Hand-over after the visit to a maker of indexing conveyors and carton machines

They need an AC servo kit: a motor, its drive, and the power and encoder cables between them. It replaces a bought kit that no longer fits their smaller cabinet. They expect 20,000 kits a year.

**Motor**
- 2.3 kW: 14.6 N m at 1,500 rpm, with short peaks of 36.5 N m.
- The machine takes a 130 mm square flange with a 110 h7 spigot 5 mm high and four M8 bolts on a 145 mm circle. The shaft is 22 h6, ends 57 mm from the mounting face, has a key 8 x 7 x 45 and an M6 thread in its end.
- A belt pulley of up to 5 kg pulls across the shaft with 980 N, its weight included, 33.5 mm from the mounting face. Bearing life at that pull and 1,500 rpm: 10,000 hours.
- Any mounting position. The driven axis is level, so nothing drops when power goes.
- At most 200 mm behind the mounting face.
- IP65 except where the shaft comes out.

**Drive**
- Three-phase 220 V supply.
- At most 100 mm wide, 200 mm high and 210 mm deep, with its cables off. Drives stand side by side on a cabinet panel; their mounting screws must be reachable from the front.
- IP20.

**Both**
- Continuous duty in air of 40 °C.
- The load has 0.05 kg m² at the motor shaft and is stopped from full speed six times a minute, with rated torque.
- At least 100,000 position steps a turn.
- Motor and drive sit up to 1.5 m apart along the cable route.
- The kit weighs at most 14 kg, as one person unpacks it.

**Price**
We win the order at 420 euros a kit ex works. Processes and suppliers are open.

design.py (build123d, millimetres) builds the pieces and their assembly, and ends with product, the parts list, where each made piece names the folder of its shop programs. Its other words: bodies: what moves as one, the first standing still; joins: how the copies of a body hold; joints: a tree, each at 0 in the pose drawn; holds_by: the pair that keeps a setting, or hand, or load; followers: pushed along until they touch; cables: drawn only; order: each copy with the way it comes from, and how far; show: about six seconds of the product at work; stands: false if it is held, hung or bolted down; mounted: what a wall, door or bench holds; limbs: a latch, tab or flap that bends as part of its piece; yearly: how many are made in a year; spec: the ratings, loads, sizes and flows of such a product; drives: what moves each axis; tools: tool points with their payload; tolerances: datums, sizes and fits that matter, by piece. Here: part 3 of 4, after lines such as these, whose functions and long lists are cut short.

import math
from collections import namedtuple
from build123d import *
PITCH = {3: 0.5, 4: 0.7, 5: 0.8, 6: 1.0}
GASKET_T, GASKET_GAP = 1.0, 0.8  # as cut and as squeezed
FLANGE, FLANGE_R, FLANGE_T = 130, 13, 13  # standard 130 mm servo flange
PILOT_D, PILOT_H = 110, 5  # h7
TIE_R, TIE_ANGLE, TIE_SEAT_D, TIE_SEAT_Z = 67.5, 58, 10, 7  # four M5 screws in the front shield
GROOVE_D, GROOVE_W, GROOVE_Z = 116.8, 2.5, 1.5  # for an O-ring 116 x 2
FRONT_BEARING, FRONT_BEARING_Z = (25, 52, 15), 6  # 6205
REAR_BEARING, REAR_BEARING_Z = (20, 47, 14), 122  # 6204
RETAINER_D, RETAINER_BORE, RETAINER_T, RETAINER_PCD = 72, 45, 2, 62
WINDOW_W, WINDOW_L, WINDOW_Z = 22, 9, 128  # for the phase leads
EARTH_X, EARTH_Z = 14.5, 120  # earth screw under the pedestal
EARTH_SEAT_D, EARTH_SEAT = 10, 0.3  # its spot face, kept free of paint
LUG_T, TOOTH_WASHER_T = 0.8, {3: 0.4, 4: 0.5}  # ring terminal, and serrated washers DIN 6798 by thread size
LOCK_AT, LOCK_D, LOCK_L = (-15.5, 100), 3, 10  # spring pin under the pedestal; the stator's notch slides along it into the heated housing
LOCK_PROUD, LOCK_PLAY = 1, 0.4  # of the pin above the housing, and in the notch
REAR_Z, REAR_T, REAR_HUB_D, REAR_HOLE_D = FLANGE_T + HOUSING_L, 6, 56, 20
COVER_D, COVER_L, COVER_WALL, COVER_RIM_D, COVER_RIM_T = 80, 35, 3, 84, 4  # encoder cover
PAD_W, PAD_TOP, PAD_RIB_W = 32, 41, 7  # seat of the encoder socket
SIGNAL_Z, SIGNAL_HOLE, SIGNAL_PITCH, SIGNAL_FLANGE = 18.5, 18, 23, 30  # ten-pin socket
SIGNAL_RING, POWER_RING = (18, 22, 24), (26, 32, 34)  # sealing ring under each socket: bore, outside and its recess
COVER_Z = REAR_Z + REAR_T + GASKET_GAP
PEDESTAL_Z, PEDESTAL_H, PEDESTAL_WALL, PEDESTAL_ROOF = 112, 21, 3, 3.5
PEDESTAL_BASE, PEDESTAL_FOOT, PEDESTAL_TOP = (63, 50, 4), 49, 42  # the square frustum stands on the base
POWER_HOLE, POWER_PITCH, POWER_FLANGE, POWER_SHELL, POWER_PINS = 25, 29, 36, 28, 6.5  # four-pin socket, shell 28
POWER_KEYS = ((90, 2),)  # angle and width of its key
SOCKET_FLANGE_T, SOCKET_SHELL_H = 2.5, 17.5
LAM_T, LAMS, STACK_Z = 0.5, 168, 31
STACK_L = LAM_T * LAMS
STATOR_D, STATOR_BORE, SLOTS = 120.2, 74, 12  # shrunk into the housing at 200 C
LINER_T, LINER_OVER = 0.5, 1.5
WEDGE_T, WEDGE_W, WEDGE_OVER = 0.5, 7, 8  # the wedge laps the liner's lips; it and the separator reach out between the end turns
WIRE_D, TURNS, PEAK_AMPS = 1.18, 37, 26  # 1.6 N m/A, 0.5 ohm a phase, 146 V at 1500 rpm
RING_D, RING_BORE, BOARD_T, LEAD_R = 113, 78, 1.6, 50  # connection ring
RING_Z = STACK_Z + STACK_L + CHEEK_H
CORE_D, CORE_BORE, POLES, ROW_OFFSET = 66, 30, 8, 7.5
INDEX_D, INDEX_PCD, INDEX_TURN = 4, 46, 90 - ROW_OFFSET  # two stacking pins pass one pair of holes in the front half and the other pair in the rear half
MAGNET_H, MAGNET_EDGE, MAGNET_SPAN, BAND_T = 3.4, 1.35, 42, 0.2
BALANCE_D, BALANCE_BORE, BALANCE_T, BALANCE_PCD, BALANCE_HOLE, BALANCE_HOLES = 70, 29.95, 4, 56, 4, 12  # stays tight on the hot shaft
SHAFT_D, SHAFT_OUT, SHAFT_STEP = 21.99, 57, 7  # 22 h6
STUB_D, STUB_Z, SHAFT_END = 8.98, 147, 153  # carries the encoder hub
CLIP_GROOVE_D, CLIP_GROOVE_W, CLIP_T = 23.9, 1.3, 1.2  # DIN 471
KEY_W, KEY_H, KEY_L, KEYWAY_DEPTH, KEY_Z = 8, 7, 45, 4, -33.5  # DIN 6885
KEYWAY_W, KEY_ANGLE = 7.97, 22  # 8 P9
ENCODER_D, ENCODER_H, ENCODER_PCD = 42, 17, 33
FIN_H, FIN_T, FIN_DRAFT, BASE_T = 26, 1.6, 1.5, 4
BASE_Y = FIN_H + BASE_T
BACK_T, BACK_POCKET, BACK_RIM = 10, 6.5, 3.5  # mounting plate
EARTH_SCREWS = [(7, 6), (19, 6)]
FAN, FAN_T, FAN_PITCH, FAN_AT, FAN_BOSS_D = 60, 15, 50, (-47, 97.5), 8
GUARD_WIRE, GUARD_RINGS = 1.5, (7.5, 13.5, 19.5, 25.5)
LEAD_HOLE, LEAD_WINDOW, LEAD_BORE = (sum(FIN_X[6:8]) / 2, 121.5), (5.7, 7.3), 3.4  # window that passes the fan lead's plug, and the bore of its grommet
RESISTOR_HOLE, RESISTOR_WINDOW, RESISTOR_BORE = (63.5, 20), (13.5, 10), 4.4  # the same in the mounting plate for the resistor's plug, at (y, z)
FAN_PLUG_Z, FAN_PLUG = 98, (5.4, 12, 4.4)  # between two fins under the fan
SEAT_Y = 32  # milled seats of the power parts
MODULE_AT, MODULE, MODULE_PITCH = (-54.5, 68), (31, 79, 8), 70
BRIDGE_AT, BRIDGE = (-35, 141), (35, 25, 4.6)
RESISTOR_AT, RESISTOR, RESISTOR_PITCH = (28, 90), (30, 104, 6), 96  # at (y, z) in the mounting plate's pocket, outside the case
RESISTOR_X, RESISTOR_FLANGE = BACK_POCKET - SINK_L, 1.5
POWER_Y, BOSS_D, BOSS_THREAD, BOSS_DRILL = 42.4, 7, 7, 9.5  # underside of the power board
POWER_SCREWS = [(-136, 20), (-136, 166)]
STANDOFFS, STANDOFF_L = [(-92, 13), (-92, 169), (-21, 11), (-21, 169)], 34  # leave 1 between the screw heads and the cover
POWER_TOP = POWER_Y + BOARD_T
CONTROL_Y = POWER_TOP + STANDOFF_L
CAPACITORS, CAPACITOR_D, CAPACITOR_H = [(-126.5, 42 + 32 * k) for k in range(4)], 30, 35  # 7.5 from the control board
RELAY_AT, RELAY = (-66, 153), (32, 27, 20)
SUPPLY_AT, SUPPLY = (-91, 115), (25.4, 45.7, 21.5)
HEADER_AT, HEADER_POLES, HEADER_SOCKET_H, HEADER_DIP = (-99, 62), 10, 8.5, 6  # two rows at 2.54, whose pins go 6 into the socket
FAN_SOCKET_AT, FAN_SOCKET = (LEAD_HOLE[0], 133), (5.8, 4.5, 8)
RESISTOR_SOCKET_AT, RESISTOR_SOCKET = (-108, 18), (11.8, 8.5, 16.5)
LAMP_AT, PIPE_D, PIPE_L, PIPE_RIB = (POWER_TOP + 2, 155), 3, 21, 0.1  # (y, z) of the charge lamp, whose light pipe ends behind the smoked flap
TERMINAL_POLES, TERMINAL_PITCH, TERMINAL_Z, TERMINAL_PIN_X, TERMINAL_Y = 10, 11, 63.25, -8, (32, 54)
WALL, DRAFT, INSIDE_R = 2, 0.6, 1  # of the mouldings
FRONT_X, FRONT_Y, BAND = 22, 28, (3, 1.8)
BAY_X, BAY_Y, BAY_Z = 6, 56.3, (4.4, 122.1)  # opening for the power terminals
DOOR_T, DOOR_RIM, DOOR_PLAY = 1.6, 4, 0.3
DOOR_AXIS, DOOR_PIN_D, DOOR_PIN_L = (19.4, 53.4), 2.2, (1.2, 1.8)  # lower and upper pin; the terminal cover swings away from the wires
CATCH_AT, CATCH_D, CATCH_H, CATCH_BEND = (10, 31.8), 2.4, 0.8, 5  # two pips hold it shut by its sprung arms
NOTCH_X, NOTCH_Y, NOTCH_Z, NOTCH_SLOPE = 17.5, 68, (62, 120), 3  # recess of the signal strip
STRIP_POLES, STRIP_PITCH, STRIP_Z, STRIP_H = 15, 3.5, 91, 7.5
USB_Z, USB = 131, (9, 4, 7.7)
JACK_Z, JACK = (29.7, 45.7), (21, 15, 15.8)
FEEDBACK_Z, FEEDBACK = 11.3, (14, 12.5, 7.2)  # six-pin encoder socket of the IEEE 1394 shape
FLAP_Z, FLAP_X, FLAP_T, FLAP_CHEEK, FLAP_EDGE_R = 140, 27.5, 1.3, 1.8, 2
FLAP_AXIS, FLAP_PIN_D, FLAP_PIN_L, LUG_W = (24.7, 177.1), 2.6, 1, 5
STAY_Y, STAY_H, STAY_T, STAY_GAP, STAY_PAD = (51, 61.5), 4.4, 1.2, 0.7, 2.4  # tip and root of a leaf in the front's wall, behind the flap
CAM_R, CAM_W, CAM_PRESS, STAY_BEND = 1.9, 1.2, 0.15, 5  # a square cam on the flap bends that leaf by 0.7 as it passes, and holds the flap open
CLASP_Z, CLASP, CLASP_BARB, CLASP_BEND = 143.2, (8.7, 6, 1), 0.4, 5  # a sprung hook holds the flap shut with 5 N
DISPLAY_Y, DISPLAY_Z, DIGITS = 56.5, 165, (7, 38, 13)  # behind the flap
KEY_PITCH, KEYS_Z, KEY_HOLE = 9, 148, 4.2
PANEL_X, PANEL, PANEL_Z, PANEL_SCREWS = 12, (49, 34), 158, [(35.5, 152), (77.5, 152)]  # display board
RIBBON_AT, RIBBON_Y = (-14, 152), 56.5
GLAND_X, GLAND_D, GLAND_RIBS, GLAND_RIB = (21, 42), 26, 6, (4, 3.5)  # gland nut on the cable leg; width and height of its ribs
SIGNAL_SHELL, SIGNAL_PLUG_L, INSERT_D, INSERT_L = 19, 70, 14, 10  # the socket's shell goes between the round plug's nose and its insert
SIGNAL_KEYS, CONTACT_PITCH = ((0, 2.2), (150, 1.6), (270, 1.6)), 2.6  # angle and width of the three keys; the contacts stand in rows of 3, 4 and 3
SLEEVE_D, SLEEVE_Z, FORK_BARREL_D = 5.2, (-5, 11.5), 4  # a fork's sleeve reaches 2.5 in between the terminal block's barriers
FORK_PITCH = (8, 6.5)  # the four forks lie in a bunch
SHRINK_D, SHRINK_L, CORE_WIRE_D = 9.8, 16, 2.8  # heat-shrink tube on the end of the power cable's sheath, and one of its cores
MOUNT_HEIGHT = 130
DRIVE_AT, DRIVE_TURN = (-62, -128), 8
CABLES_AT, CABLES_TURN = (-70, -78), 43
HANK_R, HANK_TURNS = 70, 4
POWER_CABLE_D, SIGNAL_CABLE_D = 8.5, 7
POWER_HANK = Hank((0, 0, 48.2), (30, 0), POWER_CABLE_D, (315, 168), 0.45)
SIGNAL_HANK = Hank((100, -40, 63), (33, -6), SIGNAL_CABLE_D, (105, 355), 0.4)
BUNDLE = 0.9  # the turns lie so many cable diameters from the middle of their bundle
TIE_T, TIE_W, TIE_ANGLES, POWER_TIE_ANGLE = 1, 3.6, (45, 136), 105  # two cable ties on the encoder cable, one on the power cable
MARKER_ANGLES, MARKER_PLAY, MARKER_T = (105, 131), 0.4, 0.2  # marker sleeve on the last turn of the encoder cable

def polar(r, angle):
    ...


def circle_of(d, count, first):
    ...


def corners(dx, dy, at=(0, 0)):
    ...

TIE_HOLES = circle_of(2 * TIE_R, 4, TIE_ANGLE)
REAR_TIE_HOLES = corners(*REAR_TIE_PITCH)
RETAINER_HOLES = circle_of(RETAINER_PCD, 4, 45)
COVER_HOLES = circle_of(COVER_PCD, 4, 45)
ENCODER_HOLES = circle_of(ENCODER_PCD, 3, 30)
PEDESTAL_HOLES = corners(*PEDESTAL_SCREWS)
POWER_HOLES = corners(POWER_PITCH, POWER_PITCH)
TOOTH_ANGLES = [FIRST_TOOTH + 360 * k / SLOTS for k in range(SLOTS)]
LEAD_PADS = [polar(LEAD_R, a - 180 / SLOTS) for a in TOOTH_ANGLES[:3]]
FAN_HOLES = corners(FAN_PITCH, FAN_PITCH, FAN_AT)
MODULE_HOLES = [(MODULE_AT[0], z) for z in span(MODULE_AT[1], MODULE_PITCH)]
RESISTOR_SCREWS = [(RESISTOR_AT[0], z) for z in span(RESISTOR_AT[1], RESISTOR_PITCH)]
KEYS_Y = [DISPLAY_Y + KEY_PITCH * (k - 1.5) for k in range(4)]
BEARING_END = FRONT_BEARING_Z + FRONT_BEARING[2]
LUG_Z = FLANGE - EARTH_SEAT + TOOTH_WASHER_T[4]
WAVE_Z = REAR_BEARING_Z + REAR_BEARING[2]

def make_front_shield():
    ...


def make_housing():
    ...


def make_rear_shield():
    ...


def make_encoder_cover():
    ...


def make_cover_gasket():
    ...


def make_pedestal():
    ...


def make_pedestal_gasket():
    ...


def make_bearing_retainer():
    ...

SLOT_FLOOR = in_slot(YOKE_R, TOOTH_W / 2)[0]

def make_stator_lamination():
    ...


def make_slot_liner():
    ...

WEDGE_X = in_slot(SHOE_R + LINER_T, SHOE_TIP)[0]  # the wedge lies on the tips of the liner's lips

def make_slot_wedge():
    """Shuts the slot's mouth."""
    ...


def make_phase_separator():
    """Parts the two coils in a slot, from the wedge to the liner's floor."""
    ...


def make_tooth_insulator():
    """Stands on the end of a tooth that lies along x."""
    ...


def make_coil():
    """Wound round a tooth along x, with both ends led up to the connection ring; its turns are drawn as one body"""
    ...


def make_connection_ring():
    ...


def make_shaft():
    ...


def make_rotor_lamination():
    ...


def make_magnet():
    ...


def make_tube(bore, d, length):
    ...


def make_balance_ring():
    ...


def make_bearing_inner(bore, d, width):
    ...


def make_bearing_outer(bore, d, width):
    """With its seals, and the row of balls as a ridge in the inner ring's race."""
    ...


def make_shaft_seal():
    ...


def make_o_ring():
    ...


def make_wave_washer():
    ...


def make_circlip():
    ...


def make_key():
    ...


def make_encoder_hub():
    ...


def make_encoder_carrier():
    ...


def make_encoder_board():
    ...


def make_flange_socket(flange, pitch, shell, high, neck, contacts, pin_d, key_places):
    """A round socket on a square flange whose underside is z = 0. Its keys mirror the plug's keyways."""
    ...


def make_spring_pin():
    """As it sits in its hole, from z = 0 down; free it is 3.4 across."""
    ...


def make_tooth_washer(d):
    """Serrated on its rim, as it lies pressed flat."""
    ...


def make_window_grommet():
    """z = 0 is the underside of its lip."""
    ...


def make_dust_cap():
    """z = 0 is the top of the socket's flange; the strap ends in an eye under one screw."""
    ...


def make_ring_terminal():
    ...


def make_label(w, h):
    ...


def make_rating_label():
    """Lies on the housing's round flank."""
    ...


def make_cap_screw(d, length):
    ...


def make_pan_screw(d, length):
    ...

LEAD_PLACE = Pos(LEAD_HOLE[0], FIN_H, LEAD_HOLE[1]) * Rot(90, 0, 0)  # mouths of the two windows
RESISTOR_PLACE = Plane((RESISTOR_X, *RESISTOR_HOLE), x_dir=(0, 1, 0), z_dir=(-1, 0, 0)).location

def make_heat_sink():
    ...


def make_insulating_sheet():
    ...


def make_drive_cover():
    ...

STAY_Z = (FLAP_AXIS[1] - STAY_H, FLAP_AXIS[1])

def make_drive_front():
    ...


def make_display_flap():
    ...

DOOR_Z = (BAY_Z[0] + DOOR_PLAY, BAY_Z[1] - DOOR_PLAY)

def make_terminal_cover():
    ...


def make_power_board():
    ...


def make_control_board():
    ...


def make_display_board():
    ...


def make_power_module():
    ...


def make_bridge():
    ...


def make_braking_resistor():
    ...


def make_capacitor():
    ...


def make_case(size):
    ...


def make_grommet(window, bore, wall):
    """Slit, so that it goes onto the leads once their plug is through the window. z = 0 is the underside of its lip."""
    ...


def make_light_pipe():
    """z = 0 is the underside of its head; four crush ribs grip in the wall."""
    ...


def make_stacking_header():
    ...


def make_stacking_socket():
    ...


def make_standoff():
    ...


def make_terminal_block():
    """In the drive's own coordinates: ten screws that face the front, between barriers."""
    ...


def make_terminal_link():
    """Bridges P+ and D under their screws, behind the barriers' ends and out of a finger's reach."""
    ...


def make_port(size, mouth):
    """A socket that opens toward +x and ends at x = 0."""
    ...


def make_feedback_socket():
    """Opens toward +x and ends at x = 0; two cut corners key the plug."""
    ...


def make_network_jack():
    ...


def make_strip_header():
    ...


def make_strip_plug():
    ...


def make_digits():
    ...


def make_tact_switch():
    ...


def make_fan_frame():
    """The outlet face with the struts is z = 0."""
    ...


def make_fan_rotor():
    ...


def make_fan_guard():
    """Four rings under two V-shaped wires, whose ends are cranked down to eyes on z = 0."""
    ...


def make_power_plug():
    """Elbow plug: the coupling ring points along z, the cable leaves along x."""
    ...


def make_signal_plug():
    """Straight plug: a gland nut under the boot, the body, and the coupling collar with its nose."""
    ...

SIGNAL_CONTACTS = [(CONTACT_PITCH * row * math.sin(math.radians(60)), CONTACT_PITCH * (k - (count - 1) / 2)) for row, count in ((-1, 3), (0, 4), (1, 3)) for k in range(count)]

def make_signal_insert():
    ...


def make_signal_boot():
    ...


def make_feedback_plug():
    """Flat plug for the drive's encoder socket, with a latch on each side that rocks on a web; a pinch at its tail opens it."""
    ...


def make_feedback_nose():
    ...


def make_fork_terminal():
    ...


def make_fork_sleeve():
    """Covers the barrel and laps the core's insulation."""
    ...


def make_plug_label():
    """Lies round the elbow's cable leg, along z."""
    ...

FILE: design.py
def make_cable_marker():
    """Follows the encoder cable's last turn, about the middle of its coil."""
    ends = [on_turn(SIGNAL_HANK, t + 360 * HANK_TURNS) for t in MARKER_ANGLES]
    bore = SIGNAL_CABLE_D + MARKER_PLAY
    with BuildPart() as marker:
        with BuildLine() as path:
            Spline([at for at, _ in ends], tangents=[heading for _, heading in ends])
        with BuildSketch(Plane(ends[0][0], z_dir=ends[0][1])):
            Circle(bore / 2 + MARKER_T)
            Circle(bore / 2, mode=Mode.SUBTRACT)
        sweep(path=path.line)
    return marker.part


def make_cable_tie(d):
    r = (BUNDLE + 0.5) * d - 0.4  # drawn tight, it dents the sheaths
    with BuildPart() as tie:
        Cylinder(r + TIE_T, TIE_W)
        with Locations((0, r + 2, 0)):
            Box(4.6, 4, TIE_W + 2)
        Cylinder(r, TIE_W + 2, mode=Mode.SUBTRACT)
    return tie.part


# ---------------------------------------------------------------- places
MOUNT = Pos(0, 0, MOUNT_HEIGHT)  # level with the undersides of motor and drive
WEDGE = Plane((WEDGE_X, 0, STACK_Z - WEDGE_OVER), x_dir=(0, 1, 0), z_dir=(1, 0, 0)).location  # in a slot that lies along x
SEPARATOR = Plane(((WEDGE_X + WEDGE_T + SLOT_FLOOR - LINER_T) / 2, WEDGE_T / 2, STACK_Z - WEDGE_OVER), x_dir=(1, 0, 0), z_dir=(0, -1, 0)).location
MOTOR = MOUNT * Plane((0, 0, FLANGE / 2), x_dir=(-1, 0, 0), z_dir=(0, 1, 0)).location
ROTOR = MOTOR * Rot(0, 0, KEY_ANGLE)
TOP = MOUNT * Pos(0, PEDESTAL_Z, FLANGE)  # under the pedestal, on the housing
SOCKET = TOP * Pos(0, 0, GASKET_GAP + PEDESTAL_H)
SIGNAL_SOCKET = MOTOR * Pos(0, PAD_TOP, COVER_Z + SIGNAL_Z) * Rot(-90, 0, 0)
DRIVE = MOUNT * Pos(*DRIVE_AT, 0) * Rot(0, 0, DRIVE_TURN)
FLIP = Rot(180, 0, 0)


def to_right(at, y):
    """In the drive at (x, z), facing its right wall."""
    return DRIVE * Pos(at[0], y, at[1]) * Rot(-90, 0, 0)


def to_left(at, y):
    return DRIVE * Pos(at[0], y, at[1]) * Rot(90, 0, 0)


def to_front(at, x):
    """In the drive at (y, z), facing its front."""
    return DRIVE * Plane((x, *at), x_dir=(0, 1, 0), z_dir=(1, 0, 0)).location


def point(place, *xyz):
    return [round(v, 3) for v in (place * Pos(*xyz)).position]


def way(place, *xyz):
    return [round(v, 5) for v in ((place * Pos(*xyz)).position - place.position).normalized()]


CABLES = Pos(*CABLES_AT, 0) * Rot(0, 0, CABLES_TURN)  # on the floor, under the middle of the power cable's coil; x toward the other coil


def hank_frame(hank):
    """In the middle of a coiled cable: x to its right, y up its slope."""
    return CABLES * Pos(*hank.at) * Rot(*hank.tilt, 0)


def lying(frame, at, heading, roll=0, dip=0):
    """A cable's end, its z so many degrees from the frame's x and below the frame's plane."""
    return frame * Pos(*at) * Rot(0, 0, heading) * Rot(0, 90 + dip, 0) * Rot(0, 0, roll)


def on_hank(hank, t, out=0, up=0):
    """A point of a coil's bundle at an angle round the coil; opposite the ties the turns fall apart."""
    slack = max(0.5 - math.sin(math.radians(t)), 0) / 1.5
    return Vector(*polar(HANK_R + out * (1 + hank.spread * slack), t), up)


def on_turn(hank, t):
    """Point and direction of a coiled cable, whose turns go once round the bundle."""
    before, at, after = (on_hank(hank, u, *polar(BUNDLE * hank.d, hank.lay[1] - (u - hank.lay[0]) / (HANK_TURNS + 1))) for u in (t - 1, t, t + 1))
    return at, after - before


def round_bundle(hank, t):
    """A cable tie's place, its head outward."""
    return hank_frame(hank) * Plane(on_hank(hank, t), x_dir=(0, 0, 1), z_dir=(*polar(1, t + 90), 0)).location


POWER_PLUG = lying(CABLES, (-59, 37, 33.8), 21, -59, -15)
PLUG_LABEL = POWER_PLUG * Pos(14.5, 0, 0) * Rot(0, 90, 0) * Rot(0, 0, -110)
SHEATH = lying(hank_frame(POWER_HANK), (48, 6, 3), 78, -69, -28)  # end of the power cable's sheath
CORE_ENDS = lying(hank_frame(POWER_HANK), (52, 74, 20), 97, -93, -12)
FORKS = [CORE_ENDS * Pos(x, y, 2 * k) for k, (x, y) in enumerate(corners(*FORK_PITCH))]
SIGNAL_PLUG = lying(CABLES, (172, 53, 35.3), -122, 135, 21.5)
FEEDBACK_PLUG = lying(hank_frame(SIGNAL_HANK), (-46, -57, 17), -56, 95, 7)

if __name__ == "__main__":
    stator_lamination, rotor_lamination, liner, insulator, coil = make_stator_lamination(), make_rotor_lamination(), make_slot_liner(), make_tooth_insulator(), make_coil()
    magnet, balance_ring, o_ring, capacitor, standoff = make_magnet(), make_balance_ring(), make_o_ring(), make_capacitor(), make_standoff()
    jack, switch, fork, earth_washer = make_network_jack(), make_tact_switch(), make_fork_terminal(), make_tube(4.3, 9, 0.8)
    m5x20, m4x10, m3x6, m3x8, m3x10, m3x25 = make_cap_screw(5, 20), make_cap_screw(4, 10), *[make_pan_screw(3, n) for n in (6, 8, 10, 25)]
    m4x8, m4x14, m4x25, tapping = *[make_pan_screw(4, n) for n in (8, 14, 25)], make_pan_screw(2.2, 6.5)
    ribbon_socket, tie, lock_washer = make_case((12.5, 4.2, 5)), make_cable_tie(SIGNAL_CABLE_D), make_tube(4.3, 9, 0.5)
    slot_wedge, separator, tooth_washer, sleeve = make_slot_wedge(), make_phase_separator(), make_tooth_washer(3), make_fork_sleeve()
    squeeze = (GASKET_GAP - GASKET_T) / 2
    assembly = Compound(children=[
        MOTOR * Pos(0, 0, FLANGE_T) * make_housing(),  # Housing-1
        MOTOR * make_front_shield(),  # Front shield-1
        MOTOR * Pos(0, 0, REAR_Z) * make_rear_shield(),  # Rear shield-1
        MOTOR * Pos(0, 0, COVER_Z) * make_encoder_cover(),  # Encoder cover-1
        MOTOR * Pos(0, 0, REAR_Z + REAR_T + squeeze) * make_cover_gasket(),  # Cover gasket-1
        TOP * Pos(0, 0, GASKET_GAP) * make_pedestal(),  # Pedestal-1
        TOP * Pos(0, 0, squeeze) * make_pedestal_gasket(),  # Pedestal gasket-1
        *[MOTOR * Pos(0, 0, STACK_Z + LAM_T * k) * stator_lamination for k in range(LAMS)],  # Stator lamination
        *[MOTOR * Pos(0, 0, STACK_Z - LINER_OVER) * Rot(0, 0, a + 180 / SLOTS) * liner for a in TOOTH_ANGLES],  # Slot liner
        *[MOTOR * Rot(0, 0, a) * end * insulator for end in (Pos(0, 0, STACK_Z) * FLIP, Pos(0, 0, STACK_Z + STACK_L)) for a in TOOTH_ANGLES],  # Tooth insulator
        *[MOTOR * Pos(0, 0, STACK_Z) * Rot(0, 0, a) * coil for a in TOOTH_ANGLES],  # Coil
        *[MOTOR * Rot(0, 0, a + 180 / SLOTS) * WEDGE * slot_wedge for a in TOOTH_ANGLES],  # Slot wedge
        *[MOTOR * Rot(0, 0, a + 180 / SLOTS) * SEPARATOR * separator for a in TOOTH_ANGLES],  # Phase separator
        MOTOR * Pos(0, 0, RING_Z) * make_connection_ring(),  # Connection ring-1
        ROTOR * make_shaft(),  # Shaft-1
        *[ROTOR * Pos(0, 0, STACK_Z + LAM_T * k) * Rot(0, 0, -INDEX_TURN * (2 * k // LAMS)) * rotor_lamination for k in range(LAMS)],  # Rotor lamination

        *[ROTOR * Pos(0, 0, STACK_Z + row * STACK_L / 2) * Rot(0, 0, ROW_OFFSET * row + 360 * k / POLES) * magnet for row in (0, 1) for k in range(POLES)],  # Magnet
        ROTOR * Pos(0, 0, STACK_Z) * make_tube(CORE_D + 2 * MAGNET_H, CORE_D + 2 * (MAGNET_H + BAND_T), STACK_L),  # Magnet band-1
        *[ROTOR * Pos(0, 0, z) * balance_ring for z in (STACK_Z - BALANCE_T, STACK_Z + STACK_L)],  # Balance ring
        ROTOR * Pos(0, SHAFT_D / 2 - KEYWAY_DEPTH, KEY_Z) * Rot(-90, 0, 0) * make_key(),  # Key-1
        ROTOR * Pos(0, 0, FRONT_BEARING_Z - CLIP_T) * make_circlip(),  # Circlip-1
        MOTOR * Pos(0, 0, FRONT_BEARING_Z) * make_bearing_inner(*FRONT_BEARING),  # Front bearing inner-1
        MOTOR * Pos(0, 0, FRONT_BEARING_Z) * make_bearing_outer(*FRONT_BEARING),  # Front bearing outer-1
        MOTOR * Pos(0, 0, REAR_BEARING_Z) * make_bearing_inner(*REAR_BEARING),  # Rear bearing inner-1
        MOTOR * Pos(0, 0, REAR_BEARING_Z) * make_bearing_outer(*REAR_BEARING),  # Rear bearing outer-1
        MOTOR * Pos(0, 0, BEARING_END) * make_bearing_retainer(),  # Bearing retainer-1
        MOTOR * Pos(0, 0, WAVE_Z) * make_wave_washer(),  # Wave washer-1
        MOTOR * Pos(0, 0, 0.5 - PILOT_H) * make_shaft_seal(),  # Shaft seal-1
        *[MOTOR * Pos(0, 0, z) * o_ring for z in (FLANGE_T + GROOVE_Z + GROOVE_W / 2, REAR_Z - GROOVE_Z - GROOVE_W / 2)],  # O-ring
        ROTOR * Pos(0, 0, STUB_Z) * make_encoder_hub(),  # Encoder hub-1
        MOTOR * Pos(0, 0, REAR_Z + REAR_T) * make_encoder_carrier(),  # Encoder carrier-1
        MOTOR * Pos(0, 0, REAR_Z + REAR_T + ENCODER_H) * make_encoder_board(),  # Encoder board-1
        SOCKET * make_flange_socket(POWER_FLANGE, POWER_PITCH, POWER_SHELL, SOCKET_SHELL_H, POWER_HOLE - 0.4, circle_of(2 * POWER_PINS, 4, 0), 3, POWER_KEYS),  # Power socket-1
        SOCKET * Pos(0, 0, squeeze - GASKET_GAP) * make_tube(*POWER_RING[:2], GASKET_T),  # Power socket gasket-1
        SOCKET * Pos(0, 0, SOCKET_FLANGE_T) * make_dust_cap(),  # Dust cap-1
        SIGNAL_SOCKET * make_flange_socket(SIGNAL_FLANGE, SIGNAL_PITCH, SIGNAL_SHELL, 14, SIGNAL_HOLE - 0.4, SIGNAL_CONTACTS, 1, SIGNAL_KEYS),  # Encoder socket-1
        SIGNAL_SOCKET * Pos(0, 0, squeeze - GASKET_GAP) * make_tube(*SIGNAL_RING[:2], GASKET_T),  # Encoder socket gasket-1
        MOUNT * Pos(-EARTH_X, EARTH_Z, FLANGE - EARTH_SEAT) * make_tooth_washer(4),  # Earth tooth washer-1
        MOUNT * Pos(-EARTH_X, EARTH_Z, LUG_Z) * Rot(0, 0, -90) * make_ring_terminal(),  # Earth terminal-1
        MOUNT * Pos(-LOCK_AT[0], LOCK_AT[1], FLANGE + LOCK_PROUD) * make_spring_pin(),  # Stator pin-1
        MOUNT * Pos(0, WINDOW_Z, FLANGE) * make_window_grommet(),  # Window grommet-1
        MOTOR * Pos(0, 0, 70) * Rot(0, 0, 159) * make_rating_label(),  # Rating label-1
        MOUNT * Pos(0, 58, FLANGE) * make_label(44, 32),  # Top label-1
        *[MOTOR * Pos(*p, TIE_SEAT_Z) * FLIP * m5x20 for p in TIE_HOLES],  # Shield screw
        *[MOTOR * Pos(*p, REAR_Z + REAR_T) * m5x20 for p in REAR_TIE_HOLES],  # Shield screw
        *[MOTOR * Pos(*p, BEARING_END + RETAINER_T) * m3x8 for p in RETAINER_HOLES],  # Retainer screw
        ROTOR * Pos(0, 0, STUB_Z + 8.5) * m4x10,  # Hub screw-1
        *[MOTOR * Pos(*p, REAR_Z + REAR_T + ENCODER_H + BOARD_T) * m3x25 for p in ENCODER_HOLES],  # Encoder screw
        *[MOTOR * Pos(*p, COVER_Z + COVER_RIM_T) * m4x10 for p in COVER_HOLES],  # Cover screw
        *[TOP * Pos(*p, GASKET_GAP + PEDESTAL_BASE[2]) * tooth_washer for p in PEDESTAL_HOLES],  # Tooth washer
        *[SOCKET * Pos(*p, SOCKET_FLANGE_T) * tooth_washer for p in POWER_HOLES[1:]],  # Tooth washer
        *[TOP * Pos(*p, GASKET_GAP + PEDESTAL_BASE[2] + TOOTH_WASHER_T[3]) * m3x10 for p in PEDESTAL_HOLES],  # Pedestal screw
        *[SOCKET * Pos(*p, SOCKET_FLANGE_T + (TOOTH_WASHER_T[3] if k else 1)) * m3x8 for k, p in enumerate(POWER_HOLES)],  # Power socket screw
        *[SIGNAL_SOCKET * Pos(*p, SOCKET_FLANGE_T) * m3x8 for p in corners(SIGNAL_PITCH, SIGNAL_PITCH)],  # Encoder socket screw
        MOUNT * Pos(-EARTH_X, EARTH_Z, LUG_Z + LUG_T) * lock_washer,  # Motor lock washer-1
        MOUNT * Pos(-EARTH_X, EARTH_Z, LUG_Z + LUG_T + 0.5) * m4x8,  # Motor earth screw-1

        DRIVE * make_heat_sink(),  # Heat sink-1
        DRIVE * make_drive_cover(),  # Drive cover-1
        DRIVE * make_drive_front(),  # Drive front-1
        DRIVE * make_display_flap(),  # Display flap-1
        DRIVE * make_terminal_cover(),  # Terminal cover-1
        to_right((0, 0), BASE_Y) * make_insulating_sheet(),  # Insulating sheet-1
        DRIVE * LEAD_PLACE * make_grommet(LEAD_WINDOW, LEAD_BORE, BASE_T),  # Lead grommet-1
        DRIVE * RESISTOR_PLACE * make_grommet(RESISTOR_WINDOW, RESISTOR_BORE, BACK_T - BACK_POCKET),  # Resistor grommet-1
        to_front(LAMP_AT, FRONT_X) * make_light_pipe(),  # Light pipe-1
        to_right((0, 0), POWER_Y) * make_power_board(),  # Power board-1
        to_left((0, 0), CONTROL_Y + BOARD_T) * make_control_board(),  # Control board-1
        to_front((DISPLAY_Y, PANEL_Z), PANEL_X) * make_display_board(),  # Display board-1
        to_right(MODULE_AT, SEAT_Y) * make_power_module(),  # Power module-1
        to_right(BRIDGE_AT, SEAT_Y) * make_bridge(),  # Bridge rectifier-1
        to_front(RESISTOR_AT, RESISTOR_X) * FLIP * make_braking_resistor(),  # Braking resistor-1
        *[to_right(p, POWER_TOP) * capacitor for p in CAPACITORS],  # Bus capacitor
        to_right(RELAY_AT, POWER_TOP) * make_case(RELAY),  # Precharge relay-1
        to_right(SUPPLY_AT, POWER_TOP) * make_case(SUPPLY),  # Auxiliary supply-1
        to_right(HEADER_AT, POWER_TOP) * make_stacking_header(),  # Stacking header-1
        to_left(HEADER_AT, CONTROL_Y) * make_stacking_socket(),  # Stacking socket-1
        to_right(FAN_SOCKET_AT, POWER_TOP) * make_case(FAN_SOCKET),  # Fan connector-1
        to_right(RESISTOR_SOCKET_AT, POWER_TOP) * make_case(RESISTOR_SOCKET),  # Resistor connector-1
        DRIVE * make_terminal_block(),  # Terminal block-1
        DRIVE * make_terminal_link(),  # Terminal link-1
        *[to_right(p, POWER_TOP) * standoff for p in STANDOFFS],  # Standoff
        to_left((FRONT_X - 0.8, USB_Z), CONTROL_Y) * make_port(USB, (3.1, 6.9)),  # Serial socket-1
        to_left((NOTCH_X, STRIP_Z), CONTROL_Y) * make_strip_header(),  # Signal header-1
        to_left((NOTCH_X, STRIP_Z), CONTROL_Y) * make_strip_plug(),  # Signal strip-1
        *[to_left((FRONT_X - WALL, z), CONTROL_Y) * jack for z in JACK_Z],  # Network jack
        to_left((FRONT_X + 0.5, FEEDBACK_Z), CONTROL_Y) * make_feedback_socket(),  # Feedback socket-1
        to_left(RIBBON_AT, CONTROL_Y) * Rot(0, 0, 90) * ribbon_socket,  # Ribbon connector-1
        to_front((RIBBON_Y, RIBBON_AT[1]), PANEL_X) * FLIP * Rot(0, 0, 90) * ribbon_socket,  # Ribbon connector-2
        to_front((DISPLAY_Y, DISPLAY_Z), PANEL_X + BOARD_T) * make_digits(),  # Digits-1
        *[to_front((y, KEYS_Z), PANEL_X + BOARD_T) * switch for y in KEYS_Y],  # Panel key
        to_left(FAN_AT, FAN_T) * make_fan_frame(),  # Fan frame-1
        to_left(FAN_AT, FAN_T) * make_fan_rotor(),  # Fan rotor-1
        to_left((LEAD_HOLE[0], FAN_PLUG_Z), FIN_H) * make_case(FAN_PLUG),  # Fan plug-1
        to_left(FAN_AT, 0) * make_fan_guard(),  # Fan guard-1
        to_front((18.5, 102), 0) * make_label(11, 23),  # Warning label-1
        to_front((8, 17), 0) * make_label(11, 10),  # Earth label-1
        *[to_left(p, -GUARD_WIRE) * m4x25 for p in FAN_HOLES],  # Fan screw
        *[to_right(p, SEAT_Y + MODULE[2]) * m4x14 for p in MODULE_HOLES],  # Module screw
        to_right(BRIDGE_AT, SEAT_Y + BRIDGE[2]) * m3x10,  # Bridge screw-1
        *[to_front(p, RESISTOR_X - RESISTOR_FLANGE) * FLIP * m3x6 for p in RESISTOR_SCREWS],  # Resistor screw
        *[to_right(p, POWER_TOP) * m3x6 for p in POWER_SCREWS],  # Board screw
        *[to_right(p, CONTROL_Y + BOARD_T) * m3x6 for p in STANDOFFS],  # Board screw
        *[to_front(p, PANEL_X) * FLIP * tapping for p in PANEL_SCREWS],  # Display screw
        *[to_front(p, 1) * earth_washer for p in EARTH_SCREWS],  # Earth washer
        *[to_front(p, 1.8) * lock_washer for p in EARTH_SCREWS],  # Lock washer
        *[to_front(p, 2.3) * m4x8 for p in EARTH_SCREWS],  # Earth screw

        POWER_PLUG * make_power_plug(),  # Power plug-1
        PLUG_LABEL * make_plug_label(),  # Plug label-1
        SHEATH * Pos(0, 0, -SHRINK_L) * make_tube(POWER_CABLE_D + 0.1, SHRINK_D, SHRINK_L),  # Sheath sleeve-1
        *[place * fork for place in FORKS],  # Fork terminal
        *[place * sleeve for place in FORKS],  # Fork sleeve
        SIGNAL_PLUG * make_signal_plug(),  # Encoder plug-1
        SIGNAL_PLUG * make_signal_insert(),  # Encoder plug insert-1
        SIGNAL_PLUG * make_signal_boot(),  # Encoder plug boot-1
        FEEDBACK_PLUG * make_feedback_plug(),  # Feedback plug-1
        FEEDBACK_PLUG * make_feedback_nose(),  # Feedback plug nose-1
        hank_frame(SIGNAL_HANK) * make_cable_marker(),  # Cable marker-1
        *[round_bundle(SIGNAL_HANK, t) * tie for t in TIE_ANGLES],  # Cable tie
        round_bundle(POWER_HANK, POWER_TIE_ANGLE) * make_cable_tie(POWER_CABLE_D),  # Power cable tie-1
    ])


# ---------------------------------------------------------------- cables
def run(d, finish, *stations):
    """A cable through (place, point, direction) stations."""
    return {"d": d, "finish": finish, "through": [["frame", point(place, *at), way(place, *heading)] for place, at, heading in stations]}


def coiled(hank, last):
    """Stations of a cable that is coiled up to an angle of its last turn."""
    return [(hank_frame(hank), *map(tuple, on_turn(hank, t))) for t in range(hank.lay[0], last + 360 * HANK_TURNS + 1, 30)]


X, Y, Z = (1, 0, 0), (0, 1, 0), (0, 0, 1)
BACK_X, BACK_Y, BACK_Z = (-1, 0, 0), (0, -1, 0), (0, 0, -1)
CORE_COLOURS = ("brown", "black", "blue", "yellow")  # U, V, W, earth
CUP_Y = FLANGE / 2 + GASKET_GAP + PEDESTAL_H - 12.5  # height of the power socket's solder cups
LEAD_Z, LOOP_Z = RING_Z + BOARD_T + 1.3, RING_Z + 5
FAN_LEAD_Y, FAN_LEADS = FIN_H - FAN_PLUG[2] / 2, (("red", -0.7), ("black", 0.7))


def phase_loop(pad):
    """Slack behind the connection ring, by which the power socket lifts out for soldering: (point, direction) stations."""
    s = round(pad[0] / 25)
    if s:
        return [((*pad, LEAD_Z), (s, 0, 0.2)), ((35 * s, 33, LOOP_Z), BACK_Y), ((25 * s, 23, LOOP_Z), (-s, 0, 0)), ((15 * s, 33, LOOP_Z), (-0.1 * s, 1, 0))]
    return [((*pad, LEAD_Z), X), ((9, 41, LEAD_Z + 0.5), BACK_Y), ((0.5, 32.5, LOOP_Z), (-1, 0, 0.1)), ((-8, 41, LOOP_Z + 1), Y), ((-3.5, 50, LOOP_Z + 0.5), (0.7, 1, -0.15))]


def resistor_lead(side):
    """From the resistor's lower end across the pocket, through the window and down onto the socket: (point, direction) stations."""
    x, y, end = RESISTOR_X - 4.4, RESISTOR_AT[0] + 8 + side, RESISTOR_AT[1] - RESISTOR[1] / 2 + 9
    (wy, wz), (sx, sz), top = RESISTOR_HOLE, RESISTOR_SOCKET_AT, POWER_TOP + RESISTOR_SOCKET[2]
    return [((x, y, end), BACK_Z), ((x, y, wz + 10), BACK_Z), ((x, y + 10 - side, wz + side), Y), ((x, wy - 6.5, wz + side), Y), ((x + 6.5, wy, wz + side), X),
            ((sx + 2 * side - 7, top + 7, sz + side), X), ((sx + 2 * side, top, sz + side), BACK_Y)]


# Mains     3 x 220 V AC, 12 A, from the cabinet's 20 A breaker on R, S and T, with three varistors; the earth on the two screws of the heat sink.
# DC bus    310 V, 9 A (20 A peak), from the 35 A bridge through a 25 A fuse and the precharge relay; 4 x 470 uF of 450 V, 3.2 A of ripple each, and 0.22 uF at the module.
#           The chopper starts at 380 V, the controller cuts back the braking torque at 395 V and trips at 410 V. A shunt in the minus rail trips the module at 69 A;
#           a Hall sensor in the plus rail trips at 62 A, and so sees an earth fault. 80 kohm bleed the bus through the charge lamp, from 410 V to 60 V in 5 minutes.
#           The gate supply feeds that lamp too, through a diode, so that an open bleeder doesn't leave it dark on a live drive.
# 12 V      0.85 A from the isolated auxiliary supply: fan, relay, the gate supply of 15 V, and 5 V and 3.3 V for the logic.
# Motor     9.5 A (26 A for seconds) from the 50 A power module by U, V, W, the power cable (4 x 2.5 mm2), the four-pin socket (25 A), the phase leads and the connection ring.
# Encoder   5 V, 0.1 A and RS485 from the control board by the feedback socket, the encoder cable, the ten-pin socket and the encoder lead.
# Resistor  50 ohm, 7.6 A in pulses at 380 V, from the brake transistor by its two leads; the link from P+ to D selects it. It takes 2.9 kW; harder braking wants one outside, on P+ and C.
#           A time-lag fuse of 2 A cuts it off if the transistor fails, its own thermal fuse if it is overworked. The shaft has no holding brake.
# Signals   four inputs of 24 V, and four Darlington outputs of 30 V, 50 mA, all isolated, on the signal strip.
# Fan       12 V, 0.13 A from the power board by two leads and the plug under the fan.
# Display   5 V, and data at 5 V levels, from the control board by the ribbon.
# Stop      the machine's stop button opens its mains contactor and the enable input on the signal strip, upon which the controller turns the gates off.
# The controller's firmware is no part of this design.
cables = [
    run(POWER_CABLE_D, "black plastic", (POWER_PLUG, (GLAND_X[1] + 1, 0, 0), X), *coiled(POWER_HANK, 285), (SHEATH, (0, 0, -SHRINK_L - 2), Z), (SHEATH, (0, 0, 0), Z)),
    *[run(CORE_WIRE_D, colour + " plastic", (SHEATH, (*at, 0), Z), (CORE_ENDS, (*at, -22), Z), (fork, (0, 0, SLEEVE_Z[0]), Z), (fork, (0, 0, 0), Z))
      for colour, fork, at in zip(CORE_COLOURS[1:] + CORE_COLOURS[:1], FORKS, corners(CORE_WIRE_D, CORE_WIRE_D))],
    run(SIGNAL_CABLE_D, "dark grey plastic", (SIGNAL_PLUG, (0, 0, 0), BACK_Z), (CABLES, (166, 82, 65), (-1, 0.3, 1.3)), *coiled(SIGNAL_HANK, 165), (FEEDBACK_PLUG, (0, 0, 0), Z)),
    # phase leads and earth lead in the motor
    *[run(2.4, colour + " plastic", *[(MOTOR, *station) for station in phase_loop(pad)], (MOTOR, (x, FLANGE / 2 - 6, WINDOW_Z + 1.5), (0, 1, -0.1)), (MOTOR, (x, FLANGE / 2 + 0.5, WINDOW_Z + 0.5), (0, 1, -0.2)),
          (MOTOR, (x, CUP_Y, PEDESTAL_Z + 1.5 + (x == 0) * POWER_PINS), BACK_Z))
      for colour, pad, x in zip(CORE_COLOURS, LEAD_PADS, (POWER_PINS, 0, -POWER_PINS))],
    # the earth lead lies in a loop of 90 under the pedestal, so that it is the last to grow taut when the socket is lifted out
    run(2.2, "yellow plastic", (MOTOR, (EARTH_X, LUG_Z - FLANGE / 2 + 2.1, EARTH_Z - 15), BACK_Z),
        *[(MOTOR, (x, FLANGE / 2 + up, PEDESTAL_Z + z), heading) for x, up, z, heading in ((1.5, 2.5, -19, BACK_X), (-12, 3, -6, Z), (2, 2.5, 8, X), (11, 6.5, -0.5, (0, 0.3, -1)))],
        (MOTOR, (1.5, CUP_Y, PEDESTAL_Z - POWER_PINS - 0.5), (-1, 0.1, 0.3))),
    # encoder lead with a turn of slack in the cover; its cores are drawn as one
    run(3, "grey plastic", *[(MOTOR, (x, y, COVER_Z + SIGNAL_Z + up), heading) for x, y, up, heading in (
        (0, 6, 3, (0, -1, 0.2)), (0, -12, 6, BACK_Y), (14, -25, 7, X), (28, -6, 7, Y), (19, 13, 6, (-1, 0.3, 0)), (9, 16, 4, (-1, 0.3, -0.2)), (0, PAD_TOP - 14, 1.7, Y))]),
    # fan leads and resistor leads
    *[run(1.2, colour + " plastic", (DRIVE, (LEAD_HOLE[0] + side, FAN_T + 0.6, FAN_AT[1] - FAN / 2 + 1), BACK_Z), (DRIVE, (LEAD_HOLE[0] + side, FAN_T + 5.1, FAN_AT[1] - FAN / 2 - 3.5), Y),
          (DRIVE, (LEAD_HOLE[0] + side, FAN_LEAD_Y + 0.8, FAN_AT[1] - FAN / 2 + 1), Z), (DRIVE, (LEAD_HOLE[0] + side, FAN_LEAD_Y, FAN_PLUG_Z - FAN_PLUG[1] / 2), Z)) for colour, side in FAN_LEADS],
    *[run(1.2, colour + " plastic", (DRIVE, (LEAD_HOLE[0] + side, FAN_LEAD_Y, FAN_PLUG_Z + FAN_PLUG[1] / 2), Z), (DRIVE, (LEAD_HOLE[0] + side, FIN_H - 5, LEAD_HOLE[1] - 5), Z),
          (DRIVE, (LEAD_HOLE[0] + side, FIN_H, LEAD_HOLE[1]), Y), (DRIVE, (LEAD_HOLE[0] + side, POWER_TOP + FAN_SOCKET[2], LEAD_HOLE[1]), Y),
          (DRIVE, (LEAD_HOLE[0] + side, POWER_TOP + FAN_SOCKET[2] + 6, (LEAD_HOLE[1] + FAN_SOCKET_AT[1]) / 2), Z), (DRIVE, (FAN_SOCKET_AT[0] + side, POWER_TOP + FAN_SOCKET[2], FAN_SOCKET_AT[1]), BACK_Y))
      for colour, side in FAN_LEADS],
    *[run(1.8, "white plastic", *[(DRIVE, at, heading) for at, heading in resistor_lead(side)]) for side in (-1, 1)],
    # display ribbon with slack for taking off the front; drawn round at its thickness
    run(1.2, "grey plastic", (DRIVE, (RIBBON_AT[0], CONTROL_Y - 5, RIBBON_AT[1]), BACK_Y),
        *[(DRIVE, (RIBBON_AT[0] + x, CONTROL_Y - 13, RIBBON_AT[1] + z), heading) for x, z, heading in ((-10, 0, BACK_X), (-22, -10, BACK_Z), (-10, -20, X), (8, -11, (1, -0.2, 1)))],
        (DRIVE, (PANEL_X - 5, RIBBON_Y, RIBBON_AT[1]), X)),
]


def copies(name, last, first=1):
    return [f"{name}-{k}" for k in range(first, last + 1)]


def made(folder, material, finish, **more):
    return {"folder": folder, "material": material, "finish": finish, **more}


def bought(name, material, finish, grams, **more):
    return {"bought": name, "material": material, "finish": finish, "grams": grams, **more}


def tapped(d, *holes):
    return [{"male": False, "d": d, "pitch": PITCH[d], "from": list(a), "to": list(b)} for a, b in holes]


def put(names, heading=None, travel=30, **more):
    step = {"put": [names] if isinstance(names, str) else names, **more}
    return {**step, "from": heading, "travel": travel} if heading else step


def joined(how, piece, *others):
    return [[other, piece, how] for other in others]


FRONT, REAR, ABOVE = [0, -1, 0], [0, 1, 0], [0, 0, 1]
RIGHT, LEFT, AHEAD = way(DRIVE, *Y), way(DRIVE, *BACK_Y), way(DRIVE, *X)
STATOR, CORE = copies("Stator lamination", LAMS), copies("Rotor lamination", LAMS)
CANS = copies("Bus capacitor", len(CAPACITORS))
BLACK, DARK = "#2c2c2e paint", "#5c5e66 plastic"
FAN_NAME = "axial fan with brushless motor, 60 x 60 x 15, 12 V 1.6 W"
TERMINAL_NAME = "barrier terminal block, 10 poles, pitch 11, 600 V 30 A, right-angle pins, with one link"
ENCODER_NAME = "magnetic encoder reader 42, 17 bit absolute, RS485, 5 V"
POWER_SOCKET_NAME = "circular flange socket, shell 28, 4 pins, 500 V 25 A, with sealing ring"
SIGNAL_SOCKET_NAME = "circular flange socket, shell 19, 10 pins, with sealing ring"
SIGNAL_PLUG_NAME = "circular cable plug, shell 19, 10 contacts, straight, with boot"
FORK_NAME = "insulated crimp fork terminal M4, 2.5 mm2, 600 V"
FEEDBACK_PLUG_NAME = "six-pin encoder cable plug, IEEE 1394 shape, with latches"

product = {
    "name": "AC servo kit 2.3 kW: motor, drive and cables",
    "yearly": 20000,
    "pieces": {
        "Housing": made("housing", "aluminium 6063-T6", BLACK),
        "Front shield": made("front_shield", "aluminium A380", "bright aluminium", inside=BLACK),  # painted black but for the machined faces
        "Rear shield": made("rear_shield", "aluminium A380", BLACK),
        "Encoder cover": made("encoder_cover", "aluminium A380", BLACK),
        "Cover gasket": made("cover_gasket", "rubber NBR", "black rubber"),
        "Pedestal": made("pedestal", "aluminium A380", BLACK),
        "Pedestal gasket": made("pedestal_gasket", "rubber NBR", "black rubber"),
        "Stator lamination": made("stator_lamination", "electrical steel M400-50A", "steel"),
        "Slot liner": made("slot_liner", "PET", "white plastic"),
        "Slot wedge": made("slot_wedge", "aramid paper", "white plastic"),
        "Phase separator": made("phase_separator", "aramid paper", "white plastic"),
        "Tooth insulator": made("tooth_insulator", "PA6-GF30 V0", "#e6dfc8 plastic"),
        "Coil": bought(f"enamelled copper winding wire {WIRE_D} mm, class H, 8 m for {TURNS} turns", "copper", "copper", 80),
        "Connection ring": made("connection_ring", "FR4", "green plastic"),
        "Shaft": made("shaft", "steel C45", "bright steel"),
        "Rotor lamination": made("rotor_lamination", "electrical steel M400-50A", "steel"),
        "Magnet": bought("sintered NdFeB arc magnet N45UH, 24 x 42 x 3.4, nickel-plated", "NdFeB", "nickel", 22),
        "Magnet band": bought("glass-fibre banding tape 0.2, resin-impregnated", "glass fibre", "#c9b873 plastic", 7),
        "Balance ring": made("balance_ring", "aluminium 6061-T6", "aluminium"),
        "Key": bought("parallel key DIN6885 8 x 7 x 45 with jacking hole, steel C45", "steel C45", "bright steel", 18.6),
        "Circlip": bought("shaft circlip DIN 471 25 x 1.2, groove 23.9 x 1.3", "spring steel", "blackened spring steel", 1.8, flexible=True),
        "Front bearing inner": {"bought": "BEARING 6205"},
        "Front bearing outer": {"bought": "BEARING 6205"},
        "Rear bearing inner": {"bought": "BEARING 6204"},
        "Rear bearing outer": {"bought": "BEARING 6204"},
        "Bearing retainer": made("bearing_retainer", "galvanised steel DX51D", "zinc steel"),
        "Wave washer": bought("wave spring washer for bearing 6204, 46.6 x 39.2 x 0.6, free height 3.5, 90 N at 2.2", "spring steel", "bright steel", 2.3, flexible=True),
        "Shaft seal": bought("rotary shaft seal 25 x 35 x 7, type A, nbr", "rubber", "black rubber", 7),
        "O-ring": {"bought": "ORING 116x2", "material": "rubber NBR"},
        "Encoder hub": bought("encoder magnet hub 14 x 13, bore 9, with its ring magnet", "brass", "brass", 11),
        "Encoder carrier": bought(ENCODER_NAME, "PBT-GF30", "black plastic", 20),
        "Encoder board": bought(ENCODER_NAME, "FR4", "green plastic", 7),
        "Power socket": bought(POWER_SOCKET_NAME, "zinc", BLACK, 55),
        "Power socket gasket": bought(POWER_SOCKET_NAME, "rubber NBR", "black rubber", 0.3),
        "Dust cap": bought("dust cap with strap for a socket of shell 28", "rubber", "black rubber", 6),
        "Encoder socket": bought(SIGNAL_SOCKET_NAME, "zinc", BLACK, 26),
        "Encoder socket gasket": bought(SIGNAL_SOCKET_NAME, "rubber NBR", "black rubber", 0.2),
        "Earth terminal": bought("crimp ring terminal M4, 1.5-2.5 mm2", "copper", "tin", 1),
        "Earth tooth washer": bought("serrated lock washer DIN 6798 A 4.3", "spring steel", "zinc steel", 0.15),
        "Tooth washer": bought("serrated lock washer DIN 6798 A 3.2", "spring steel", "blackened steel", 0.06),  # cuts the paint, and so earths pedestal and socket
        "Stator pin": bought("slotted spring pin ISO 8752 3 x 10", "spring steel", "blackened spring steel", 0.35),
        "Window grommet": bought("push-in rubber grommet for a slot 22 x 9", "rubber", "black rubber", 0.6),
        "Rating label": bought("self-adhesive polyester label 47 x 30", "PET", "white plastic", 0.3),
        "Top label": bought("self-adhesive polyester label 44 x 32", "PET", "#c8cacf plastic", 0.3),
        # earth, pedestal and power socket screws go in dry; the motor's others are set with threadlocker, which is not drawn
        "Shield screw": {"bought": "ISO4762 M5x20", "finish": "blackened steel"},
        "Retainer screw": {"bought": "ISO7045 M3x8"},
        "Hub screw": {"bought": "ISO4762 M4x10"},
        "Encoder screw": {"bought": "ISO7045 M3x25"},
        "Cover screw": {"bought": "ISO4762 M4x10", "finish": "blackened steel"},
        "Pedestal screw": {"bought": "ISO7045 M3x10", "finish": "blackened steel"},
        "Power socket screw": {"bought": "ISO7045 M3x8", "finish": "blackened steel"},
        "Encoder socket screw": {"bought": "ISO7045 M3x8", "finish": "blackened steel"},
        "Motor lock washer": {"bought": "DIN137 M4"},
        "Motor earth screw": {"bought": "ISO7045 M4x8"},

        "Heat sink": made("heat_sink", "aluminium A380", "aluminium"),
        "Drive cover": made("drive_cover", "PC-ABS V0", DARK),
        "Drive front": made("drive_front", "PC-ABS V0", "#74777f plastic"),
        "Display flap": made("display_flap", "PC V0", "#3c3c40 plastic"),
        "Terminal cover": made("terminal_cover", "PC-ABS V0", "#82858f plastic"),
        "Insulating sheet": made("insulating_sheet", "PC V0", "black plastic"),
        "Lead grommet": bought("slit push-in rubber grommet for a window 5.7 x 7.3, bore 3.4", "rubber", "black rubber", 0.2),
        "Resistor grommet": bought("slit push-in silicone grommet for a window 13.5 x 10, bore 4.4", "silicone", "black rubber", 0.6),
        "Light pipe": bought("press-in panel light pipe 3 x 21 with crush ribs, clear polycarbonate", "PC", "clear", 0.2),
        "Power board": made("power_board", "FR4", "green plastic"),
        "Control board": made("control_board", "FR4", "green plastic"),
        "Display board": made("display_board", "FR4", "green plastic"),
        # module, bridge and resistor lie on thermal paste, which is not drawn
        "Power module": bought("intelligent power module, three-phase IGBT bridge 600 V 50 A with over-temperature trip, 79 x 31", "epoxy", "black plastic", 46),
        "Bridge rectifier": bought("three-phase bridge rectifier 800 V 35 A, 35 x 25", "epoxy", "black plastic", 11),
        "Braking resistor": bought("aluminium-cased braking resistor 50 ohm 100 W with thermal fuse, 104 x 30 x 6", "aluminium", "aluminium", 42),
        "Bus capacitor": bought("snap-in electrolytic capacitor 470 uF 450 V 105 C, 3.8 A of ripple at 60 C, 30 x 35", "aluminium", "black plastic", 39),
        "Precharge relay": bought("power relay 30 A, coil 12 V", "PBT-GF30", "black plastic", 28),
        "Auxiliary supply": bought("encapsulated power supply 85-305 V AC or 120-430 V DC to 12 V 10 W", "PBT-GF30", "black plastic", 40),
        "Stacking header": bought("board stacking pin header 2 x 10, 2.54, for 34 mm", "brass", "black plastic", 4),
        "Stacking socket": bought("pin socket 2 x 10, 2.54", "PBT-GF30", "black plastic", 1.5),
        "Fan connector": bought("keyed wire-to-board socket with its plug, 2 poles, 2.0", "PA6", "white plastic", 0.3),
        "Resistor connector": bought("keyed wire-to-board socket with its plug, 2 poles, 7.92, 10 A", "PA6", "white plastic", 1.5),
        "Terminal block": bought(TERMINAL_NAME, "PA6", "black plastic", 75),
        "Terminal link": bought(TERMINAL_NAME, "brass", "nickel", 0.6),
        "Standoff": bought("male-female hexagon standoff M3 x 34 + 6, 5.5 across flats, brass", "brass", "brass", 7.5,
                           threads=[{"male": True, "d": 3, "pitch": 0.5, "from": [0, 0, 0], "to": [0, 0, -6]}, *tapped(3, ((0, 0, STANDOFF_L), (0, 0, STANDOFF_L - 7)))]),
        "Serial socket": bought("mini USB B board socket", "steel", "blackened steel", 1),
        "Signal header": bought("pluggable terminal header, 15 poles, 3.5", "PA6", "black plastic", 4),
        "Signal strip": bought("pluggable spring terminal strip, 15 poles, 3.5", "PA6", "black plastic", 11),
        "Network jack": bought("shielded RJ45 board jack", "brass", "nickel", 5),
        "Feedback socket": bought("six-pin encoder board socket, IEEE 1394 shape", "brass", "nickel", 2.5),
        "Ribbon connector": bought("keyed wire-to-board socket with its plug, 6 poles, 1.5", "PA6", "white plastic", 0.4),
        "Digits": bought("five-digit seven-segment LED display, 9.2 mm, red", "epoxy", "#401818 plastic", 4),
        "Panel key": bought("long-stem SMD push key, 6 square, 9.5 high", "PA6", "black plastic", 0.3),
        "Fan frame": bought(FAN_NAME, "pbt, glass-filled", "black plastic", 24.4),
        "Fan rotor": bought(FAN_NAME, "pbt, glass-filled, on a steel ring magnet", "dark grey plastic", 16.8),

        "Fan plug": bought("keyed wire-to-wire plug and socket, 2 poles, 1.25, on an adhesive pad", "PA6", "white plastic", 0.3),
        "Fan guard": bought("wire finger guard for a 60 mm fan", "steel", "chrome", 8.7),
        "Warning label": bought("self-adhesive polyester label 23 x 11, yellow", "PET", "#e0cf3c plastic", 0.05),
        "Earth label": bought("self-adhesive polyester label 11 x 10, yellow", "PET", "#e0cf3c plastic", 0.02),
        "Fan screw": {"bought": "ISO7045 M4x25"},
        "Module screw": {"bought": "ISO7045 M4x14"},
        "Bridge screw": {"bought": "ISO7045 M3x10"},
        "Resistor screw": {"bought": "ISO7045 M3x6"},
        "Board screw": {"bought": "ISO7045 M3x6"},
        "Display screw": {"bought": "TAPPING 2.2x6.5"},
        "Earth washer": {"bought": "ISO7089 M4"},
        "Lock washer": {"bought": "DIN137 M4"},
        "Earth screw": {"bought": "ISO7045 M4x8"},

        "Power plug": bought("circular cable plug, shell 28, 4 contacts, 500 V 25 A, elbow, with gland", "zinc", BLACK, 110),
        "Plug label": bought("self-adhesive polyester label 22 x 9", "PET", "white plastic", 0.05),
        "Sheath sleeve": bought("heat-shrink tube 12 to 6, 16 long", "PE", "black plastic", 0.3),
        "Fork terminal": bought(FORK_NAME, "copper", "tin", 1),
        "Fork sleeve": bought(FORK_NAME, "PA6", "white plastic", 0.2),
        "Encoder plug": bought(SIGNAL_PLUG_NAME, "zinc", BLACK, 42),
        "Encoder plug insert": bought(SIGNAL_PLUG_NAME, "PBT-GF30", "#f0ecdc plastic", 5),
        "Encoder plug boot": bought(SIGNAL_PLUG_NAME, "rubber", "dark grey rubber", 8),
        "Feedback plug": bought(FEEDBACK_PLUG_NAME, "PBT-GF30", "#b0b0b0 plastic", 7),
        "Feedback plug nose": bought(FEEDBACK_PLUG_NAME, "brass", "nickel", 2),
        "Cable marker": bought("wrap-round cable marker tag, vinyl, 35 long", "PVC", "white plastic", 0.2),
        "Cable tie": bought("cable tie 3.6 x 100", "PA6", "white plastic", 0.4),
        "Power cable tie": bought("cable tie 3.6 x 140", "PA6", "white plastic", 0.5),
    },
    "bodies": {
        "frame": ["Housing-1"],
        "rotor": ["Shaft-1", *CORE, *copies("Magnet", 2 * POLES), "Magnet band-1", *copies("Balance ring", 2), "Key-1", "Circlip-1", "Front bearing inner-1", "Rear bearing inner-1", "Encoder hub-1", "Hub screw-1"],
        "fan": ["Fan rotor-1"],
        "flap": ["Display flap-1"],
        "terminal cover": ["Terminal cover-1"],
    },
    "joins": [
        # the sheets come coated with bonding varnish and are baked to a stack in one clamping; the stator is shrunk in, the rotor core pressed onto the knurl
        *[[a, b, "glue"] for stack in (STATOR, CORE) for a, b in zip(stack, stack[1:])],
        *joined("press", "Housing-1", *STATOR, "Stator pin-1", "Window grommet-1"),
        *joined("press", "Shaft-1", *CORE, *copies("Balance ring", 2), "Key-1", "Front bearing inner-1", "Rear bearing inner-1"),
        *joined("glue", STATOR[0], *copies("Tooth insulator", SLOTS)),
        *joined("glue", STATOR[-1], *copies("Tooth insulator", 2 * SLOTS, SLOTS + 1), *copies("Slot liner", SLOTS)),
        *[[f"Coil-{k}", f"Tooth insulator-{k + end}", "glue"] for k in range(1, SLOTS + 1) for end in (0, SLOTS)],
        *[[f"{strip}-{k}", f"Slot liner-{k}", "glue"] for strip in ("Slot wedge", "Phase separator") for k in range(1, SLOTS + 1)],
        *joined("solder", "Connection ring-1", *copies("Coil", SLOTS)),
        *joined("glue", CORE[LAMS // 4], *copies("Magnet", POLES)),
        *joined("glue", CORE[3 * LAMS // 4], *copies("Magnet", 2 * POLES, POLES + 1)),
        *joined("glue", "Magnet band-1", *copies("Magnet", 2 * POLES)),
        ["Shaft seal-1", "Front shield-1", "press"],
        ["Dust cap-1", "Power socket-1", "press"],  # pulled off by hand before the plug goes on
        *joined("press", "Heat sink-1", "Lead grommet-1", "Resistor grommet-1"),
        ["Light pipe-1", "Drive front-1", "press"],
        ["Plug label-1", "Power plug-1", "glue"],
        *joined("glue", "Housing-1", "Rating label-1", "Top label-1"),
        *joined("glue", "Heat sink-1", "Insulating sheet-1", "Fan plug-1", "Warning label-1", "Earth label-1"),
        *joined("solder", "Power board-1", "Power module-1", "Bridge rectifier-1", *CANS, "Precharge relay-1", "Auxiliary supply-1", "Stacking header-1", "Fan connector-1",
                "Resistor connector-1", "Terminal block-1"),
        *joined("solder", "Control board-1", "Stacking socket-1", "Serial socket-1", "Signal header-1", *copies("Network jack", 2), "Feedback socket-1", "Ribbon connector-1"),
        *joined("solder", "Display board-1", "Ribbon connector-2", "Digits-1", *copies("Panel key", 4)),
        ["Signal strip-1", "Signal header-1", "press"],  # it plugs in and is held by its sprung contacts
        ["Drive cover-1", "Heat sink-1", "snap"],
        ["Drive front-1", "Drive cover-1", "snap"],
        *joined("snap", "Drive front-1", "Display flap-1", "Terminal cover-1"),  # sprung over their hinge pins
    ],
    "joints": [
        {"name": "shaft", "type": "hinge", "on": "frame", "moves": "rotor", "at": point(MOTOR, 0, 0, FRONT_BEARING_Z), "axis": FRONT},
        {"name": "fan", "type": "hinge", "on": "frame", "moves": "fan", "at": point(DRIVE, FAN_AT[0], FAN_T, FAN_AT[1]), "axis": LEFT},
        {"name": "flap", "type": "hinge", "on": "frame", "moves": "flap", "at": point(DRIVE, FLAP_AXIS[0], DISPLAY_Y, FLAP_AXIS[1]), "axis": LEFT, "range": [0, 95],
         "holds_by": ["flap stay", "Display flap-1"]},
        {"name": "terminal cover", "type": "hinge", "on": "frame", "moves": "terminal cover", "at": point(DRIVE, *DOOR_AXIS, TERMINAL_Z), "axis": ABOVE, "range": [0, 95],
         "holds_by": ["lower catch", "Drive front-1"]},
    ],
    # the pips bend the terminal cover's arms aside as it is opened or shut, the front's edge the flap's hook, and the flap's cam the leaf
    "limbs": [{"name": name, "of": "Terminal cover-1", "box": [[BAY_X, FRONT_Y, z - DOOR_T / 2 - 0.2], [FRONT_X - DOOR_T - 0.3, CATCH_AT[1] + 8, z + DOOR_T / 2 + 0.2]],
               "at": point(DRIVE, FRONT_X - DOOR_T - 0.3, CATCH_AT[1], z), "axis": axis, "range": [0, CATCH_BEND]}
              for name, z, axis in zip(("lower catch", "upper catch"), (DOOR_Z[0] + DOOR_T / 2, DOOR_Z[1] - DOOR_T / 2), (RIGHT, LEFT))] + [
        {"name": "flap hook", "of": "Display flap-1", "box": [[FRONT_X - 5, DISPLAY_Y - 4, CLASP_Z - 0.55], [FLAP_X - FLAP_T - 0.1, DISPLAY_Y + 4, CLASP_Z + 1.5]],
         "at": point(DRIVE, FLAP_X - FLAP_T - 0.1, DISPLAY_Y, CLASP_Z + 0.5), "axis": RIGHT, "range": [0, CLASP_BEND]},
        {"name": "flap stay", "of": "Drive front-1", "box": [[FRONT_X - WALL, STAY_Y[0] - 0.3, STAY_Z[0] - 0.3], [FLAP_AXIS[0], STAY_Y[1] - 0.2, STAY_Z[1] + 0.3]],
         "at": point(DRIVE, FRONT_X - STAY_T / 2, STAY_Y[1] - 0.2, sum(STAY_Z) / 2), "axis": [0, 0, -1], "range": [0, STAY_BEND]}],
    "followers": [{"joint": limb, "between": [limb, other], "toward": -1}
                  for limb, other in (("lower catch", "Drive front-1"), ("upper catch", "Drive front-1"), ("flap hook", "Drive front-1"), ("flap stay", "Display flap-1"))],
    "drives": [
        {"joint": "shaft", "by": ["Coil-1", "Magnet-1"], "rated": 14.6, "peak": 36.5, "speed": 9000, "brake": False},
        {"joint": "fan", "by": ["Fan frame-1", "Fan rotor-1"], "rated": 0.002, "peak": 0.004, "speed": 25200, "brake": False},
    ],
    "tools": [{"on": "Shaft-1", "at": point(MOTOR, 0, 0, KEY_Z), "payload_kg": 5}],
    "cables": cables,
